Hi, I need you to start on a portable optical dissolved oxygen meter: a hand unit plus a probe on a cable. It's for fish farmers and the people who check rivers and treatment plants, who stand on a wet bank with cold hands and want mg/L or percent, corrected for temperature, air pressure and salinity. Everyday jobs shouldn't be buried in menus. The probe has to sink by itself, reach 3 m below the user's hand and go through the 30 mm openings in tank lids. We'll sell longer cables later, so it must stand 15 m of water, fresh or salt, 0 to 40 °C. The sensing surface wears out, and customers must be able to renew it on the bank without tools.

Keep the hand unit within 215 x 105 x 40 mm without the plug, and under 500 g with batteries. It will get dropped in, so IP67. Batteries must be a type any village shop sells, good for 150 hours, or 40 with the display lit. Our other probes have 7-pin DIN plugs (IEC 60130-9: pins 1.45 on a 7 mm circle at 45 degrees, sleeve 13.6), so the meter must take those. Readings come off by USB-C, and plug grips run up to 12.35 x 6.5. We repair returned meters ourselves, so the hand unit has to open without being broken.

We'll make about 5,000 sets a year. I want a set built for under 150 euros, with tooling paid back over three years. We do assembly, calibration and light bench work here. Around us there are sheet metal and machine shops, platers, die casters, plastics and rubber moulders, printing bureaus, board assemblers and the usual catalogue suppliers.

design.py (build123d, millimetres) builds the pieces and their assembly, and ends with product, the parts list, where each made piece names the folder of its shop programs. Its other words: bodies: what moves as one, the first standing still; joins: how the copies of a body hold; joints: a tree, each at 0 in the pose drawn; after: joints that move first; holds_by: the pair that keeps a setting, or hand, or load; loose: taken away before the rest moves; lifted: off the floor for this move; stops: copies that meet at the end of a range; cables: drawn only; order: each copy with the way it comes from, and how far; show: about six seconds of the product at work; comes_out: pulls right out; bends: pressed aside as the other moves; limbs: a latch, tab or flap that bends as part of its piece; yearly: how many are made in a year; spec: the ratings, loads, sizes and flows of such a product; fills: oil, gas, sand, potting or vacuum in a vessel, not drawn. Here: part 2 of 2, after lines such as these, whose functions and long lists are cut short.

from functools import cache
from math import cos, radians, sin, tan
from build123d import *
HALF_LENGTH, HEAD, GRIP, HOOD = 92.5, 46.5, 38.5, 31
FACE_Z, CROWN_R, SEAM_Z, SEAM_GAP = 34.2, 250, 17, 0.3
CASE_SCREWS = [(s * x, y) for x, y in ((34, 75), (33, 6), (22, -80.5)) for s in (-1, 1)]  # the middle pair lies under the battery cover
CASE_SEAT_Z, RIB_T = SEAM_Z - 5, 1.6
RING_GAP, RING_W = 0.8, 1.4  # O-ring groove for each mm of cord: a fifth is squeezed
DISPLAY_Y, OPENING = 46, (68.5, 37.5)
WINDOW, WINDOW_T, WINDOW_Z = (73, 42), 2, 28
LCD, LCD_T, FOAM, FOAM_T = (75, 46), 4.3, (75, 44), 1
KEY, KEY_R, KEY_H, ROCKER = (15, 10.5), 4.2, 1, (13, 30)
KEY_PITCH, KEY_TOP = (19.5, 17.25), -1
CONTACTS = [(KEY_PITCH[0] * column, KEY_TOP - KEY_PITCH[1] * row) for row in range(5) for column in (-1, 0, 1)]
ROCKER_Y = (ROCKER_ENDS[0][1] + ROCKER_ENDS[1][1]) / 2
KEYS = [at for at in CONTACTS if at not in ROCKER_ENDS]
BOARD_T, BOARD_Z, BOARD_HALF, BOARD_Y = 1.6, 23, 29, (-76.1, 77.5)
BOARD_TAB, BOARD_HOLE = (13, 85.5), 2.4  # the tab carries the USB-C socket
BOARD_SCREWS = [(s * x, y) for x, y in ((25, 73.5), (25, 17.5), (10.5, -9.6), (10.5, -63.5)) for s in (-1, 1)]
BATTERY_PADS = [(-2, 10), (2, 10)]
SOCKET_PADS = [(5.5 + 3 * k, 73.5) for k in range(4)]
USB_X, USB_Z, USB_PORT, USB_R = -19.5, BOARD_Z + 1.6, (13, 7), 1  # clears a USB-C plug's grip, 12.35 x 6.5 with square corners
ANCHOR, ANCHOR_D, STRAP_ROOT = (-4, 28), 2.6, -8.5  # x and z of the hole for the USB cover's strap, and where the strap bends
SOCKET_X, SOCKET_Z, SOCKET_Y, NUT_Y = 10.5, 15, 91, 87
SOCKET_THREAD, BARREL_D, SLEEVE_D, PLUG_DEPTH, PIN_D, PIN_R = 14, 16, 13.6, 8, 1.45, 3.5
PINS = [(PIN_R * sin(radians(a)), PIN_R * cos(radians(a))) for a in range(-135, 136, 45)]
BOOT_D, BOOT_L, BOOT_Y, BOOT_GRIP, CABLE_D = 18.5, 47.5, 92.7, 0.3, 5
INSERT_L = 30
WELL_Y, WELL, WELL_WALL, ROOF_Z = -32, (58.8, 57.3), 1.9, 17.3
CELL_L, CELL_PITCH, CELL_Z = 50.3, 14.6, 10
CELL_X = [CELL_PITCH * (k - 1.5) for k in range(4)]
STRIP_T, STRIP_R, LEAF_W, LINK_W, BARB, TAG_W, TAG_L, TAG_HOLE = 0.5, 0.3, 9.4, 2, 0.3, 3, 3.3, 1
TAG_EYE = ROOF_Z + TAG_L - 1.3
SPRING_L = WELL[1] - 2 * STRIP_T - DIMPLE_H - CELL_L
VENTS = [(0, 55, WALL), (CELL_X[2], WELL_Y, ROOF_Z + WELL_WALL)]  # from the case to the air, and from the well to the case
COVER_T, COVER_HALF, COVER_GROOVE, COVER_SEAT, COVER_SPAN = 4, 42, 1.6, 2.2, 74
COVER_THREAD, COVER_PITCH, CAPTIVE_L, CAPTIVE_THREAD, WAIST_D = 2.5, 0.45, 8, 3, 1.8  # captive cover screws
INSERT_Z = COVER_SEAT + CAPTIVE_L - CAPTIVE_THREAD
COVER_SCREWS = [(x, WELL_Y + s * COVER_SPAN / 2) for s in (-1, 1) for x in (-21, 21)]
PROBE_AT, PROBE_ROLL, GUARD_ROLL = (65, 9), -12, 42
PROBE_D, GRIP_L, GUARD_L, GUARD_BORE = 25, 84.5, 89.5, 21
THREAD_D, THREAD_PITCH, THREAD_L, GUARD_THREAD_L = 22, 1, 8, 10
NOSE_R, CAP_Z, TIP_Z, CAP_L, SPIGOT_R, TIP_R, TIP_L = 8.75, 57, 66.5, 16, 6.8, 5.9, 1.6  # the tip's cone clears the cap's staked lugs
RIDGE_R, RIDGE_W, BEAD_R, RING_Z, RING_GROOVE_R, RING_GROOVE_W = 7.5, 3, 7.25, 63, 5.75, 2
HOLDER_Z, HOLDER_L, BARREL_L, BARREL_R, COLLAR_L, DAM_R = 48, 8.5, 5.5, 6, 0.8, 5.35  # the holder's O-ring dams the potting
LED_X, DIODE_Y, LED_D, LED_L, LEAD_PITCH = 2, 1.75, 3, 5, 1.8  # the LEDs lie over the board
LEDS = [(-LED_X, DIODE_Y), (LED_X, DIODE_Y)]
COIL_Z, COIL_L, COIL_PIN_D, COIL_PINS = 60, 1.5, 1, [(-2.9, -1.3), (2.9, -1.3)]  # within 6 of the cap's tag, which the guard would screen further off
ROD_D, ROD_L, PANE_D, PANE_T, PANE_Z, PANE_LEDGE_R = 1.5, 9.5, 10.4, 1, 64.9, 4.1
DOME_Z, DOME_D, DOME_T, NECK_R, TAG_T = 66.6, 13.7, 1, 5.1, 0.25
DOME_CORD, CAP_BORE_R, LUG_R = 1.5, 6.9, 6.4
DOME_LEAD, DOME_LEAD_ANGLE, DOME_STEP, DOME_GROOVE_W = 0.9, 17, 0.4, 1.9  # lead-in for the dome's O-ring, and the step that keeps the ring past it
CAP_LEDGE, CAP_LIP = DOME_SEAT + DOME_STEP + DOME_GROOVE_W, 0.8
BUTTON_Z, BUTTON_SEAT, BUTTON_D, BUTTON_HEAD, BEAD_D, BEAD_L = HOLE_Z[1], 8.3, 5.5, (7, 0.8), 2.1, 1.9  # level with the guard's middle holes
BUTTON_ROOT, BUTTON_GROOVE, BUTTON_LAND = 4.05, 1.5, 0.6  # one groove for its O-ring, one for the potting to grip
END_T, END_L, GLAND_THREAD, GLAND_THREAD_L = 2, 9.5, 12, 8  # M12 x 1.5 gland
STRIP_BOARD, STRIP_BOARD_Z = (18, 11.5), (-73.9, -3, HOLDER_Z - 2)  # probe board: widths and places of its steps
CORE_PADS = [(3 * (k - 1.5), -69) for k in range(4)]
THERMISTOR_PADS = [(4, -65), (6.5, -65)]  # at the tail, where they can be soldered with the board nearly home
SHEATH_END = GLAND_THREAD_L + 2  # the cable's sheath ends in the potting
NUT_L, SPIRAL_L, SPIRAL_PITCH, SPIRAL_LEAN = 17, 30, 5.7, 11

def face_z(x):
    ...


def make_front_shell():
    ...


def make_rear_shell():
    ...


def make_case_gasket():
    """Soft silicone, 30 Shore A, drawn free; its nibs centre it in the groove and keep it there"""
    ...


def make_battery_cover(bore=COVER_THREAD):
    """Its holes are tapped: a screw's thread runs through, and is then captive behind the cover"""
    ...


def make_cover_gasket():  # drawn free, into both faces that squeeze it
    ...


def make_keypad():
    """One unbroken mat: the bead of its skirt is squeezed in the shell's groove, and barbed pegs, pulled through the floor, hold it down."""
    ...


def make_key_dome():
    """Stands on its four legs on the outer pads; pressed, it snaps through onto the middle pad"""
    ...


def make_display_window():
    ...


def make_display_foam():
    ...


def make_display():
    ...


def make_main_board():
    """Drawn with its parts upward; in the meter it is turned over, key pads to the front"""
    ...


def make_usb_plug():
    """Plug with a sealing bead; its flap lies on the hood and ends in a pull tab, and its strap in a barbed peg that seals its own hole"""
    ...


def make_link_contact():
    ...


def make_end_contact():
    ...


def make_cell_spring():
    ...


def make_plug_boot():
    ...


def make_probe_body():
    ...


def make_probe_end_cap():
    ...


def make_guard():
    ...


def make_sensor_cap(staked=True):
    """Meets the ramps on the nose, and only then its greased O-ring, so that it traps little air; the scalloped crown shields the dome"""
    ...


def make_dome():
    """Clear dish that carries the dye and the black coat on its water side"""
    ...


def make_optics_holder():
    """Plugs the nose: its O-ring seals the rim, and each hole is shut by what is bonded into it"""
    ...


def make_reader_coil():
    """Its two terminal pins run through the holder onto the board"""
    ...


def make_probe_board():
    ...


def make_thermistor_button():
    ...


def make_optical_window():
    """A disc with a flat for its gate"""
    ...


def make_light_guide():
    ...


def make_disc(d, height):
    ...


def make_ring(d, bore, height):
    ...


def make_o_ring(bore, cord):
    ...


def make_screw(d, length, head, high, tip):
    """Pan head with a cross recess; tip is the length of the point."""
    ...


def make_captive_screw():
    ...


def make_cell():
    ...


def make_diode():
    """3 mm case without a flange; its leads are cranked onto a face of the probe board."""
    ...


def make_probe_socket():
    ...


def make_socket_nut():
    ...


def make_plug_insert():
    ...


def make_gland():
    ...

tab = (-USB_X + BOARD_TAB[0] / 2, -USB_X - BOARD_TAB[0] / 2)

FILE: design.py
BOARD_PLAN = [(-BOARD_HALF, BOARD_Y[0]), (BOARD_HALF, BOARD_Y[0]), (BOARD_HALF, BOARD_Y[1]), (tab[0], BOARD_Y[1]), (tab[0], BOARD_TAB[1]), (tab[1], BOARD_TAB[1]), (tab[1], BOARD_Y[1]), (-BOARD_HALF, BOARD_Y[1])]
edge = [(STRIP_BOARD[w] / 2, STRIP_BOARD_Z[z]) for w, z in ((0, 0), (0, 1), (1, 1), (1, 2))]
STRIP_BOARD_PLAN = edge + [(-x, y) for x, y in edge[::-1]]

SOCKET = Location((SOCKET_X, SOCKET_Y, SOCKET_Z), (-90, 0, 0))
PLUG = Location((SOCKET_X, BOOT_Y, SOCKET_Z), (-90, 0, 0))
PROBE = Location((*PROBE_AT, PROBE_D / 2), (90, 0, 0)) * Rot(Z=-PROBE_ROLL)
GLAND = Location((PROBE_AT[0], PROBE_AT[1] + GRIP_L, PROBE_D / 2), (-90, 0, 0))
BUTTON = Location((0, BUTTON_SEAT, BUTTON_Z), (-90, 0, 0))
STRIP = PROBE * Location((0, BOARD_T / 2, 0), (90, 0, 0))
FLIP = Rot(180, 0, 0)


def well_end(x, end, off=0):
    """A place on the upper (1) or lower (-1) wall of the well, z pointing along the cells."""
    return Location(Plane((x, WELL_Y + end * (WELL[1] / 2 - off), CELL_Z), x_dir=(end, 0, 0), z_dir=(0, -end, 0)))


MINUS = [(x, (-1, 1)[k % 2]) for k, x in enumerate(CELL_X)]


def copies(name, count):
    return [f"{name}-{k + 1}" for k in range(count)]


def made(folder, material, finish, **more):
    return {"folder": folder, "material": material, "finish": finish, **more}


def bought(name, material, finish, grams, **more):
    return {"bought": name, "material": material, "finish": finish, "grams": grams, **more}


def thread(male, d, pitch, start, end):
    return [{"male": male, "d": d, "pitch": pitch, "from": [0, 0, start], "to": [0, 0, end]}]


def put(names, way=None, travel=0):
    names = [names] if isinstance(names, str) else names
    return {"put": names, "from": way, "travel": travel} if way else {"put": names}


def spot(place, x=0, y=0, z=0):
    return [round(v, 2) for v in (place * Pos(x, y, z)).position]


def wire(body, colour, *points, d=0.9):
    return {"d": d, "finish": f"{colour} plastic", "through": [[body, list(at), way] for at, way in points]}


GREY, BLACK = "#8b8f87 plastic", "#17181a plastic"
FRONT, BACK, TOP, TIP = [0, 0, 1], [0, 0, -1], [0, 1, 0], [0, -1, 0]
BOARD_BACK = BOARD_Z - BOARD_T
BUTTON_WAY = [sin(radians(PROBE_ROLL)), 0, cos(radians(PROBE_ROLL))]
BUTTON_IN = [-v for v in BUTTON_WAY]
LEAN_WAY = [-sin(radians(SPIRAL_LEAN)), cos(radians(SPIRAL_LEAN)), 0]
SPRING_SEATS = ["Link contact-1", "Link contact-2", "Link contact-3", "End contact-2"]
DIODES = ["Blue LED-1", "Red LED-1", "Photodiode-1"]
KEY_DOMES = copies("Key dome", len(CONTACTS))
CORES = ["red", "black", "white", "green"]
KEY_NAMES = ["left", "middle", "right", "power", "escape", "light", "help", "calibrate", "record", "range", "set-up", "recall", "mode"]
GUARD_TURN, SCREW_TURN, USB_SWING = 360 * THREAD_L / THREAD_PITCH, round(360 * CAPTIVE_THREAD / COVER_PITCH), 90
KEY_ARM, KEY_SWING = 50, 1
ROCKER_SWING = 5.2
COVER_LOOSE = {f"cover screw {k + 1}": SCREW_TURN for k in range(4)}

product = {
    "name": "Portable optical dissolved oxygen meter",
    "yearly": 5000,
    "pieces": {
        "Rear shell": made("rear_shell", "ABS", GREY),
        "Front shell": made("front_shell", "ABS", GREY),
        "Battery cover": made("battery_cover", "ABS", GREY),
        "Case gasket": made("case_gasket", "silicone", "black rubber"),
        "Cover gasket": made("cover_gasket", "foam", "black foam"),  # closed-cell EPDM sponge
        "USB cover": made("usb_cover", "silicone", "black rubber"),
        "Keypad": made("keypad", "silicone", "#33373c rubber"),  # 50 Shore A
        "Display window": made("display_window", "PC", "clear"),
        "Display foam": made("display_foam", "foam", "black foam"),
        "Main board": made("main_board", "FR4", "green"),
        "Link contact": made("link_contact", "brass C260", "nickel"),
        "End contact": made("end_contact", "brass C260", "nickel"),
        "Cell spring": made("cell_spring", "spring steel", "nickel"),
        "Plug boot": made("plug_boot", "TPU", "#26282b rubber"),
        "Probe body": made("probe_body", "ABS", BLACK, threads=thread(True, THREAD_D, THREAD_PITCH, 0, THREAD_L)),
        "Probe end cap": made("probe_end_cap", "ABS", BLACK, threads=thread(False, GLAND_THREAD, 1.5, 0.8, GLAND_THREAD_L + 0.5)),
        "Probe board": made("probe_board", "FR4", "green"),
        "Optics holder": made("optics_holder", "ABS", BLACK),
        "Light guide": made("light_guide", "acrylic", "clear"),
        "Optical window": made("optical_window", "acrylic", "clear"),
        "Thermistor button": made("thermistor_button", "stainless steel 316", "stainless steel"),
        "Sensor cap": made("sensor_cap", "PP", BLACK, flexible=True, set=True),  # only its thin skirt springs
        "Dome": made("dome", "acrylic", "black paint"),  # clear; its water side carries the luminophore under black silicone that passes oxygen
        "Guard": made("guard", "stainless steel 316", "polished stainless steel", threads=thread(False, THREAD_D, THREAD_PITCH, 0, GUARD_THREAD_L)),
        "Case screw": {"bought": "TAPPING 2.9x13", "material": "stainless steel 316", "finish": "stainless steel"},
        "Board screw": {"bought": "TAPPING 2.2x8", "material": "stainless steel 304", "finish": "stainless steel"},
        "Cover screw": bought("captive pan head screw M2.5 x 8, cross recess, 3 of thread on a waist of 1.8", "stainless steel 316", "stainless steel", 0.45,
                              threads=thread(True, COVER_THREAD, COVER_PITCH, CAPTIVE_THREAD - CAPTIVE_L, -CAPTIVE_L)),
        "Cover insert": {"bought": "INSERT M2.5x4"},
        "Screw O-ring": {"bought": "ORING 4x1", "material": "rubber EPDM"},
        "Socket O-ring": {"bought": "ORING 14x1", "material": "rubber EPDM"},
        "Gland O-ring": {"bought": "ORING 12x1", "material": "rubber EPDM"},
        "Cap O-ring": {"bought": "ORING 11x1.5", "material": "rubber EPDM"},
        "Holder O-ring": {"bought": "ORING 9x1", "material": "rubber EPDM"},
        "Button O-ring": {"bought": "ORING 4x1", "material": "rubber EPDM"},
        "Dome O-ring": {"bought": "ORING 10x1.5", "material": "rubber EPDM"},
        "Cell": {"bought": "CELL AA"},
        "Display": bought("graphic LCD 128 x 64, SPI, 3.3 V, with green LED backlight 0.1 W", "glass", "#74b843 plastic", 28),
        "Key dome": bought("four-leg metal snap dome 12 mm, trips at 1.8 N after 0.25 mm, click ratio 50%, travel 0.6, under vented adhesive film", "stainless spring steel 301", "nickel", 0.05, flexible=True),
        "Vent membrane": bought("self-adhesive vent membrane 10 mm on a polyester carrier, IP67", "PET", "white plastic", 0.02),  # the membrane itself is porous PTFE
        "Probe socket": bought("DIN panel socket, 7 pins, sealed, M14 x 1 with a flat, 34 V 2 A", "PBT-GF30", BLACK, 6, threads=thread(True, SOCKET_THREAD, 1, 0, -8)),
        "Socket nut": bought("panel nut M14 x 1, 17 across flats", "brass", "nickel", 2, threads=thread(False, SOCKET_THREAD, 1, 0, 2.5)),
        "Plug insert": bought("DIN plug insert, 7 pins, with sleeve and cable clamp, 34 V 2 A", "brass", "nickel", 8),
        "Cable gland": bought("cable gland M12 x 1.5 with spiral bend protector, cable 3.5 to 7 mm, IP68", "PA6", "#222427 plastic", 6, threads=thread(True, GLAND_THREAD, 1.5, 0, -GLAND_THREAD_L)),
        "Blue LED": bought("LED 3 mm without flange, blue 470 nm, 20 mA", "epoxy", "blue plastic", 0.15),
        "Red LED": bought("LED 3 mm without flange, red 630 nm, 20 mA", "epoxy", "red plastic", 0.15),
        "Photodiode": bought("silicon PIN photodiode, 3 mm case", "epoxy", "clear", 0.15),
        "Red filter": bought("optical long-pass filter 610 nm, 3 x 2", "glass", "red glass", 0.04),
        "Reader coil": bought("self-bonded RFID air coil 13.56 MHz, 1.5 uH, on two terminal pins", "copper", "copper", 0.4),
        "Cap tag": bought("passive RFID ring tag 13.56 MHz", "PET", "copper", 0.02),
        "Thermistor": bought("NTC thermistor bead 10 k, 2 mm", "epoxy", "black plastic", 0.02),
    },
    "bodies": {
        "meter": ["Rear shell-1"],
        **{f"cover screw {k + 1}": [name] for k, name in enumerate(copies("Cover screw", 4))},
        "cover": ["Battery cover-1"],
        **{f"cell {k + 1}": [name] for k, name in enumerate(copies("Cell", 4))},
        "plug": ["Plug boot-1", "Plug insert-1"],
        "probe": ["Probe body-1", "Probe end cap-1", "Cable gland-1", "Gland O-ring-1", "Probe board-1", "Optics holder-1", *DIODES, *copies("Light guide", 2),
                  "Red filter-1", "Reader coil-1", "Optical window-1", "Thermistor button-1", "Thermistor-1", "Cap O-ring-1", "Holder O-ring-1", "Button O-ring-1"],
        "cap": ["Sensor cap-1", "Dome O-ring-1", "Dome-1", "Cap tag-1"],
        "guard": ["Guard-1"],
    },
    "joins": [
        ["Display window-1", "Front shell-1", "glue"], ["Keypad-1", "Front shell-1", "snap"], ["USB cover-1", "Front shell-1", "snap"],
        *[[name, "Main board-1", "glue"] for name in KEY_DOMES],
        ["Display foam-1", "Display-1", "glue"], ["Display-1", "Main board-1", "solder"], ["Plug boot-1", "Plug insert-1", "overmould"],
        *[[name, "Rear shell-1", "press"] for name in copies("Cover insert", 4)],  # set hot: the knurl melts in, and is drawn at the hole's size
        *[[name, "Rear shell-1", "glue"] for name in (*copies("Vent membrane", 2), "Cover gasket-1")],
        *[[name, "Rear shell-1", "press"] for name in copies("Link contact", 3) + copies("End contact", 2)],  # their barbs bite into the rails
        *[[name, seat, "solder"] for name, seat in zip(copies("Cell spring", 4), SPRING_SEATS)],
        ["Probe end cap-1", "Probe body-1", "glue"],  # solvent cement
        ["Thermistor-1", "Thermistor button-1", "glue"],
        ["Optical window-1", "Probe body-1", "glue"],
        *[[name, "Probe body-1", "glue"] for name in ("Thermistor button-1", "Optics holder-1")],  # cast in by the potting, behind their O-rings
        *[[name, "Optics holder-1", "glue"] for name in (*DIODES, *copies("Light guide", 2), "Red filter-1", "Reader coil-1")],
        *[[name, "Probe board-1", "solder"] for name in (*DIODES, "Reader coil-1")],
        ["Cap tag-1", "Dome-1", "glue"], ["Sensor cap-1", "Dome-1", "stake"],  # in deep water the nose backs the dome's flange, clear of the tag
    ],
    "joints": [
        *[{"name": name, "type": "screw", "on": "meter", "moves": name, "at": [x, y, 0], "axis": BACK, "pitch": COVER_PITCH, "range": [0, SCREW_TURN], "comes_out": True, "lifted": True}
          for name, (x, y) in zip(COVER_LOOSE, COVER_SCREWS)],
        {"name": "cover", "type": "slide", "on": "meter", "moves": "cover", "at": [0, WELL_Y, 0], "axis": BACK, "range": [0, 25], "after": COVER_LOOSE, "comes_out": True, "lifted": True},
        *[{"name": f"cell {k + 1}", "type": "slide", "on": "meter", "moves": f"cell {k + 1}", "at": [x, WELL_Y, CELL_Z], "axis": BACK, "range": [0, 15], "after": {**COVER_LOOSE, "cover": 25},
           "comes_out": True, "lifted": True, "holds_by": [f"Cell spring-{k + 1}", f"Cell-{k + 1}"]} for k, x in enumerate(CELL_X)],
        {"name": "plug", "type": "slide", "on": "meter", "moves": "plug", "at": spot(PLUG), "axis": TOP, "range": [0, 10], "comes_out": True, "holds_by": ["Plug boot-1", "Probe socket-1"]},
        {"name": "probe", "type": "slide", "on": "meter", "moves": "probe", "at": spot(PROBE), "axis": FRONT, "range": [0, 40], "loose": True},  # free to the end of its 4 m cable
        {"name": "guard", "type": "screw", "on": "probe", "moves": "guard", "at": spot(PROBE), "axis": TIP, "pitch": THREAD_PITCH, "range": [0, GUARD_TURN], "comes_out": True},
        {"name": "cap", "type": "slide", "on": "probe", "moves": "cap", "at": spot(PROBE, z=CAP_Z), "axis": TIP, "range": [0, 10], "after": {"guard": GUARD_TURN}, "comes_out": True,
         "holds_by": ["Sensor cap-1", "Probe body-1"]},
    ],
    "stops": [{"joint": "guard", "at": 0, "between": ["Guard-1", "Probe body-1"]}, {"joint": "cap", "at": 0, "between": ["Sensor cap-1", "Probe body-1"]},
              *[{"joint": f"{name} key", "at": KEY_SWING, "between": [f"{name} key", "Main board-1"]} for name in KEY_NAMES],
              *[{"joint": "rocker", "at": s * ROCKER_SWING, "between": ["rocker", "Main board-1"]} for s in (-1, 1)]],
    "bends": [["Sensor cap-1", "Probe body-1"]],
    "limbs": [{"name": f"{name} key", "of": "Keypad-1", "box": [[x - KEY[0] / 2, y - KEY[1] / 2, BOARD_Z], [x + KEY[0] / 2, y + KEY[1] / 2, FACE_Z + 2]],
               "at": [x, y + KEY_ARM, FACE_Z], "axis": [1, 0, 0], "range": [0, KEY_SWING]} for name, (x, y) in zip(KEY_NAMES, KEYS)]
    + [{"name": "rocker", "of": "Keypad-1", "box": [[-5, ROCKER_Y - 12, BOARD_Z], [5, ROCKER_Y + 12, FACE_Z + 2]], "at": [0, ROCKER_Y, FACE_Z], "axis": [1, 0, 0], "range": [-ROCKER_SWING, ROCKER_SWING]},
       {"name": "usb cover", "of": "USB cover-1", "box": [[-HOOD, NUT_Y, 0], [STRAP_ROOT, HALF_LENGTH + 2, FACE_Z]], "at": [STRAP_ROOT, HALF_LENGTH + 0.2, ANCHOR[1]], "axis": BACK, "range": [0, USB_SWING]}],
    # Black epoxy, poured tip down through the end cap and up into its thread; the gland is screwed into it wet, so that the sheath's end is cast in
    "fills": [{"in": "Probe body-1", "of": "potting", "litres": 0.027}],
    "cables": [
        # Probe cable, 4 m of PVC with four shielded cores; its slack is left out
        {"d": CABLE_D, "finish": "#2a2c2f rubber", "through": [
            ["probe", spot(GLAND, z=-SHEATH_END), TOP], ["probe", spot(GLAND, z=NUT_L), TOP], ["probe", spot(GLAND * Location((0, 0, NUT_L), (0, -SPIRAL_LEAN, 0)), z=SPIRAL_L), LEAN_WAY],
            ["meter", [28, 161.5, 7], [-1, 0, -0.1]], ["meter", [-11, 135, 3], [-0.5, -1, 0]], ["meter", [-18, 106, 2.5], TIP], ["meter", [-9, 95, 2.5], [1, 0, 0]],
            ["meter", [30, 96, 2.5], [1, 0, 0]], ["meter", [50.5, 104, 2.5], [0.4, 1, 0]], ["meter", [50.5, 133, 5], [-0.4, 1, 0.1]], ["meter", [27, 152, 11], [-1, 0, 0.1]],
            ["plug", spot(PLUG, z=BOOT_L), TIP], ["plug", spot(PLUG, z=INSERT_L), TIP]]},
        *[wire("probe", colour, (spot(GLAND, x / 3, 0, -SHEATH_END), TIP), (spot(STRIP, x, y, BOARD_T), BUTTON_WAY)) for colour, (x, y) in zip(CORES, CORE_PADS)],
        *[wire("meter", colour, (spot(SOCKET, *pin, -11), TIP), ((x, 40, 8), TIP), ((x, 34, 12), FRONT), ((x, 60, 16), TOP), ((x, y, BOARD_BACK), FRONT)) for colour, pin, (x, y) in zip(CORES, PINS[::2], SOCKET_PADS)],
        *[wire("meter", colour, ((x, WELL_Y + WELL[1] / 2, TAG_EYE), TOP), ((x, 20, 12), TOP), ((x / 2, 30, 10), [-x / abs(x), 0, 0]), ((pad[0], 20, 12), TIP), ((*pad, BOARD_BACK), FRONT))
          for colour, x, pad in zip(CORES, CELL_X[::3], BATTERY_PADS)],
        *[wire("probe", "yellow", (spot(PROBE * BUTTON, side, 0, -BEAD_L), BUTTON_IN), (spot(PROBE, side, 2.5, BUTTON_Z - 4), TOP), (spot(PROBE, side, 2.5, BUTTON_Z - 12), TOP),
               (spot(PROBE, x, 3, y + 4), TOP), (spot(STRIP, x, y), BUTTON_IN), d=0.4) for side, (x, y) in zip((-0.4, 0.4), THERMISTOR_PADS)],
    ],
    "order": [
        put("Rear shell-1"),
        put(copies("Cover insert", 4), BACK, 10),
        put(copies("Vent membrane", 2), FRONT, 30),
        put("Socket O-ring-1", TOP, 10), put("Probe socket-1", TOP, 20),
        {"put": ["Socket nut-1"], "path": [[0, -12, 0], [0, 0, 30]]},
        *[{"group": seat, "steps": [put(seat), put(f"Cell spring-{k + 1}", [0, -end, 0], 5)]} for k, (seat, (_, end)) in enumerate(zip(SPRING_SEATS, MINUS))],
        *[put(f"@{seat}", BACK, 25) for seat in SPRING_SEATS], put("End contact-1", BACK, 25),
        {"group": "board", "steps": [put("Main board-1"), put(KEY_DOMES, FRONT, 5), put("Display-1", FRONT, 10), put("Display foam-1", FRONT, 5)]},
        {"group": "front", "steps": [put("Front shell-1"), put("Display window-1", BACK, 20), put("Keypad-1", FRONT, 15), put("USB cover-1", TOP, 20), put("@board", BACK, 20),
                                     put(copies("Board screw", 8), BACK, 15), put("Case gasket-1", BACK, 15)]},
        put(copies("Screw O-ring", 6), FRONT, 15), put("@front", FRONT, 30), put(copies("Case screw", 6), BACK, 30),
        *[put(name, BACK, 20) for name in copies("Cell", 4)],
        put("Cover gasket-1", BACK, 10), put("Battery cover-1", BACK, 10), put(copies("Cover screw", 4), BACK, 12),
        {"group": "button", "steps": [put("Thermistor button-1"), put("Thermistor-1", BUTTON_IN, 6), put("Button O-ring-1", BUTTON_IN, 6)]},
        {"group": "optics", "steps": [put("Optics holder-1"), put([*copies("Light guide", 2), "Red filter-1"], TIP, 12), put("Holder O-ring-1", TIP, 10), put("Reader coil-1", TIP, 20),
                                      put(DIODES, TOP, 10), put("Probe board-1", TOP, 10)]},
        {"group": "cap", "steps": [put("Sensor cap-1"), put("Dome O-ring-1", TOP, 15), put("Dome-1", TOP, 15), put("Cap tag-1", TOP, 15)]},
        # The thermistor's long leads are first fed through the button's hole and out at the rear, and are soldered to the board's tail as it goes in
        {"group": "probe", "steps": [put("Probe body-1"), put("Optical window-1", TIP, 5), put("@optics", TOP, 145), put("@button", BUTTON_WAY, 8), put("Probe end cap-1", TOP, 15),
                                     put("Gland O-ring-1", TOP, 5), put("Cable gland-1", TOP, 12), put("Cap O-ring-1", TIP, 8), put("@cap", TIP, 12), put("Guard-1", TIP, 75)]},
        put("@probe", FRONT, 40),
        {"group": "plug", "steps": [put("Plug insert-1"), put("Plug boot-1", TOP, 35)]},  # the boot is moulded in place, on the wired insert
        put("@plug", TOP, 12),
    ],
    "show": [
        {"move": {"plug": 10}, "seconds": 0.6}, {"move": {"plug": 0}, "seconds": 0.6},
        {"move": {"power key": KEY_SWING}, "seconds": 0.4}, {"move": {"power key": 0}, "light": True, "seconds": 0.4},
        {"move": {"probe": 40}, "seconds": 1}, {"move": {"guard": GUARD_TURN}, "seconds": 1.2}, {"move": {"guard": 0}, "seconds": 1.2}, {"move": {"probe": 0}, "seconds": 1},
    ],
    "spec": {
        "size": [None, None, 35.2], "volts": 6, "watts": 0.3, "ip": 67, "run_hours": 200,  # at 12 mA; 50 with the light on
        "mates": [],
        "wetted": ["Guard-1", "Probe body-1", "Probe end cap-1", "Sensor cap-1", "Dome-1", "Dome O-ring-1", "Cap O-ring-1", "Thermistor button-1", "Button O-ring-1", "Cable gland-1", "Gland O-ring-1"],
        "meets": ["water"], "range_c": [-5, 50], "bar": 2,
        "loads": [{"on": "Keypad-1", "newtons": 10, "way": BACK, "at": [0, ROCKER_Y, FACE_Z + KEY_H]}, {"on": "Plug boot-1", "newtons": 40, "way": TIP},
                  {"on": "Dome-1", "newtons": 25, "way": TOP},  # 20 m of water
                  *[{"in": name, "bar": 2} for name in ("Probe body-1", "Sensor cap-1")],  # 20 m of water, which presses from outside
                  *[{"in": name, "bar": 0.1} for name in ("Rear shell-1", "Front shell-1", "Battery cover-1")]],  # 1 m of water, likewise from outside
        "acts": [
            {"act": "undo a cover screw", "joint": "cover screw 1", "from": 0, "to": SCREW_TURN, "grip": "Cover screw-1", "at": [*COVER_SCREWS[0], 0.1], "hold": "Rear shell-1",
             "by": [["Cover screw-1", "Cover insert-1"], ["Cover screw-1", "Battery cover-1"]], "curve": [[0, 0], [5, 200], [60, 8], [720, 2], [SCREW_TURN, 2]], "source": "worked"},
            {"act": "lift the battery cover", "joint": "cover", "from": 0, "to": 25, "grip": "Battery cover-1", "at": [34, WELL_Y, 3], "hold": "Rear shell-1",
             "by": [], "curve": [[0, 0], [0.4, 0.2], [25, 0.2]], "source": "worked"},
            {"act": "take out a cell", "joint": "cell 2", "from": 0, "to": 15, "grip": "Cell-2", "at": [CELL_X[1], WELL_Y - WELL[1] / 2 + 2.2, CELL_Z - 5], "hold": "Rear shell-1",
             "by": [["Cell spring-2", "Cell-2"], "Cell spring-2"], "curve": [[0, 0], [0.3, 5], [7, 5], [10, 0.3], [15, 0.2]], "source": "worked"},
            {"act": "unscrew the guard", "joint": "guard", "from": 0, "to": GUARD_TURN, "grip": "Guard-1", "at": spot(PROBE, PROBE_D / 2, 0, 32), "hold": "Probe body-1",
             "by": [["Guard-1", "Probe body-1"]], "curve": [[0, 0], [5, 500], [30, 40], [GUARD_TURN, 10]], "source": "worked"},
            {"act": "push cap off", "joint": "cap", "from": 0, "to": 10, "grip": "Sensor cap-1", "at": spot(PROBE, 8.6, 0, CAP_Z + 6), "hold": "Probe body-1",
             "by": [["Sensor cap-1", "Probe body-1"], ["Sensor cap-1", "Cap O-ring-1"]], "curve": [[0, 0], [0.02, 28], [0.2, 40], [0.3, 19], [1, 19], [1.3, 4], [1.85, 9], [1.95, -6], [2.35, 0], [10, 0]], "source": "worked"},
            {"act": "push cap on", "joint": "cap", "from": 10, "to": 0, "grip": "Sensor cap-1", "at": spot(PROBE, 8.6, 0, CAP_Z + 6), "hold": "Probe body-1",
             "by": [["Sensor cap-1", "Probe body-1"], ["Sensor cap-1", "Cap O-ring-1"]], "curve": [[10, 0], [2.35, 0], [1.85, 30], [1.75, 14], [1.2, 35], [0.95, 19], [0.2, 19], [0.1, 5], [0, 30]], "source": "worked"},
            {"act": "screw the guard on", "joint": "guard", "from": GUARD_TURN, "to": 0, "grip": "Guard-1", "at": spot(PROBE, PROBE_D / 2, 0, 32), "hold": "Probe body-1",
             "by": [["Guard-1", "Probe body-1"]], "curve": [[GUARD_TURN, 10], [30, 40], [0, 750]], "source": "worked"},
            {"act": "plug in the probe", "joint": "plug", "from": 10, "to": 0, "grip": "Plug boot-1", "at": spot(PLUG, BOOT_D / 2, 0, 15), "hold": "Rear shell-1",
             "by": [["Plug boot-1", "Probe socket-1"], "contact springs of the bought socket"], "curve": [[10, 0], [7.8, 0], [6.5, 12], [0.5, 25], [0, 35]], "source": "worked"},
            {"act": "key press", "joint": "power key", "from": 0, "to": KEY_SWING, "grip": "Keypad-1", "at": [*CONTACTS[3], face_z(KEY_PITCH[0]) + KEY_H], "hold": "Rear shell-1",
             "by": ["Keypad-1", "click of the bought snap dome"], "curve": [[0, 0], [0.23, 0.15], [0.52, 2.5], [0.9, 1.6], [KEY_SWING, 3]], "source": "worked"},
            {"act": "lift", "joint": "probe", "from": 0, "to": 40, "grip": "Probe body-1", "at": spot(PROBE, PROBE_D / 2, 0, -20), "hold": "Rear shell-1",
             "by": [], "curve": [[0, 0], [0.5, 1.5], [40, 1.5]], "source": "worked"},
            {"act": "pull the USB cover", "joint": "usb cover", "from": 0, "to": USB_SWING, "grip": "USB cover-1", "at": [USB_X - 2, HALF_LENGTH - 0.5, 12], "hold": "Front shell-1",
             "by": [["USB cover-1", "Front shell-1"]], "curve": [[0, 0], [2, 8], [10, 6], [35, 0.1], [USB_SWING, 0.1]], "source": "worked"},
        ],
    },
}

if __name__ == "__main__":
    case_screw, board_screw, cover_screw = make_screw(2.9, 13, 5.5, 2.4, 2.3), make_screw(2.2, 8, 4.2, 1.8, 1.8), make_captive_screw()
    screw_ring, insert, cell, diode = make_o_ring(4, 1), make_ring(3.5, COVER_THREAD, -4), make_cell(), make_diode()
    key_dome, membrane = make_key_dome(), make_disc(10, 0.2)
    link, end_contact, spring, guide = make_link_contact(), make_end_contact(), make_cell_spring(), make_light_guide()
    assembly = Compound(children=[
        Location() * make_rear_shell(),  # Rear shell-1
        Location() * make_front_shell(),  # Front shell-1
        Location() * make_case_gasket(),  # Case gasket-1
        *[Pos(x, y, CASE_SEAT_Z) * FLIP * case_screw for x, y in CASE_SCREWS],  # Case screw
        *[Pos(x, y, SEAM_Z - RING_GAP / 2) * screw_ring for x, y in CASE_SCREWS],  # Screw O-ring
        Pos(0, DISPLAY_Y, WINDOW_Z) * make_display_window(),  # Display window-1
        Pos(0, DISPLAY_Y, (WINDOW_Z + BOARD_Z + LCD_T - FOAM_T) / 2) * make_display_foam(),  # Display foam-1
        Pos(0, DISPLAY_Y, BOARD_Z) * make_display(),  # Display-1
        Location() * make_keypad(),  # Keypad-1
        Location((0, 0, BOARD_Z), (0, 180, 0)) * make_main_board(),  # Main board-1
        *[Pos(x, y, BOARD_Z - BOARD_T) * FLIP * board_screw for x, y in BOARD_SCREWS],  # Board screw
        *[Pos(x, y, BOARD_Z) * key_dome for x, y in CONTACTS],  # Key dome
        Location() * make_usb_plug(),  # USB cover-1
        *[Pos(at) * membrane for at in VENTS],  # Vent membrane
        SOCKET * make_probe_socket(),  # Probe socket-1
        SOCKET * Pos(Z=-0.4) * make_o_ring(14, 1),  # Socket O-ring-1
        SOCKET * Pos(Z=NUT_Y - SOCKET_Y) * FLIP * make_socket_nut(),  # Socket nut-1
        *[well_end(CELL_PITCH * k, end) * link for k, end in ((-1, -1), (0, 1), (1, -1))],  # Link contact
        *[well_end(x, 1) * end_contact for x in CELL_X[::3]],  # End contact
        *[well_end(x, end, STRIP_T) * spring for x, end in MINUS],  # Cell spring
        *[well_end(x, end, STRIP_T + SPRING_L) * cell for x, end in MINUS],  # Cell
        *[Pos(x, y, INSERT_Z) * FLIP * insert for x, y in COVER_SCREWS],  # Cover insert
        Pos(0, WELL_Y, COVER_T - 0.7) * make_cover_gasket(),  # Cover gasket-1
        Location() * make_battery_cover(),  # Battery cover-1
        *[Pos(x, y, COVER_SEAT) * FLIP * cover_screw for x, y in COVER_SCREWS],  # Cover screw
        PLUG * make_plug_insert(),  # Plug insert-1
        PLUG * make_plug_boot(),  # Plug boot-1
        PROBE * make_probe_body(),  # Probe body-1
        PROBE * Pos(Z=-GRIP_L) * make_probe_end_cap(),  # Probe end cap-1
        GLAND * make_gland(),  # Cable gland-1
        GLAND * Pos(Z=-0.4) * make_o_ring(12, 1),  # Gland O-ring-1
        STRIP * make_probe_board(),  # Probe board-1
        PROBE * Pos(Z=HOLDER_Z) * make_optics_holder(),  # Optics holder-1
        PROBE * Pos(Z=HOLDER_Z + BARREL_L + COLLAR_L + 0.5) * make_o_ring(9, 1),  # Holder O-ring-1
        PROBE * Pos(*LEDS[0], HOLDER_Z) * diode,  # Blue LED-1
        PROBE * Pos(*LEDS[1], HOLDER_Z) * diode,  # Red LED-1
        PROBE * Pos(0, -DIODE_Y, HOLDER_Z) * Rot(Z=180) * diode,
        *[PROBE * Pos(x, y, HOLDER_Z + LED_L) * guide for x, y in LEDS],  # Light guide
        PROBE * Pos(0, -DIODE_Y, HOLDER_Z + BARREL_L) * make_disc(LED_D, 2),  # Red filter-1
        PROBE * Pos(Z=COIL_Z) * make_reader_coil(),  # Reader coil-1
        PROBE * Pos(Z=PANE_Z) * make_optical_window(),  # Optical window-1
        PROBE * BUTTON * make_thermistor_button(),  # Thermistor button-1
        PROBE * BUTTON * Pos(Z=-BUTTON_GROOVE / 2) * make_o_ring(4, 1),  # Button O-ring-1
        PROBE * BUTTON * Pos(Z=-BEAD_L) * make_disc(2, BEAD_L),  # Thermistor-1
        PROBE * Pos(Z=RING_Z) * make_o_ring(11, 1.5),  # Cap O-ring-1
        PROBE * Pos(Z=CAP_Z) * make_sensor_cap(),  # Sensor cap-1
        PROBE * Pos(Z=CAP_Z + CAP_LEDGE - DOME_GROOVE_W / 2) * make_o_ring(10, DOME_CORD),  # Dome O-ring-1
        PROBE * Pos(Z=DOME_Z) * make_dome(),  # Dome-1
        PROBE * Pos(Z=DOME_Z - TAG_T) * make_ring(10.2, 8.3, TAG_T),  # Cap tag-1
        PROBE * Rot(Z=-GUARD_ROLL) * make_guard(),  # Guard-1
    ])
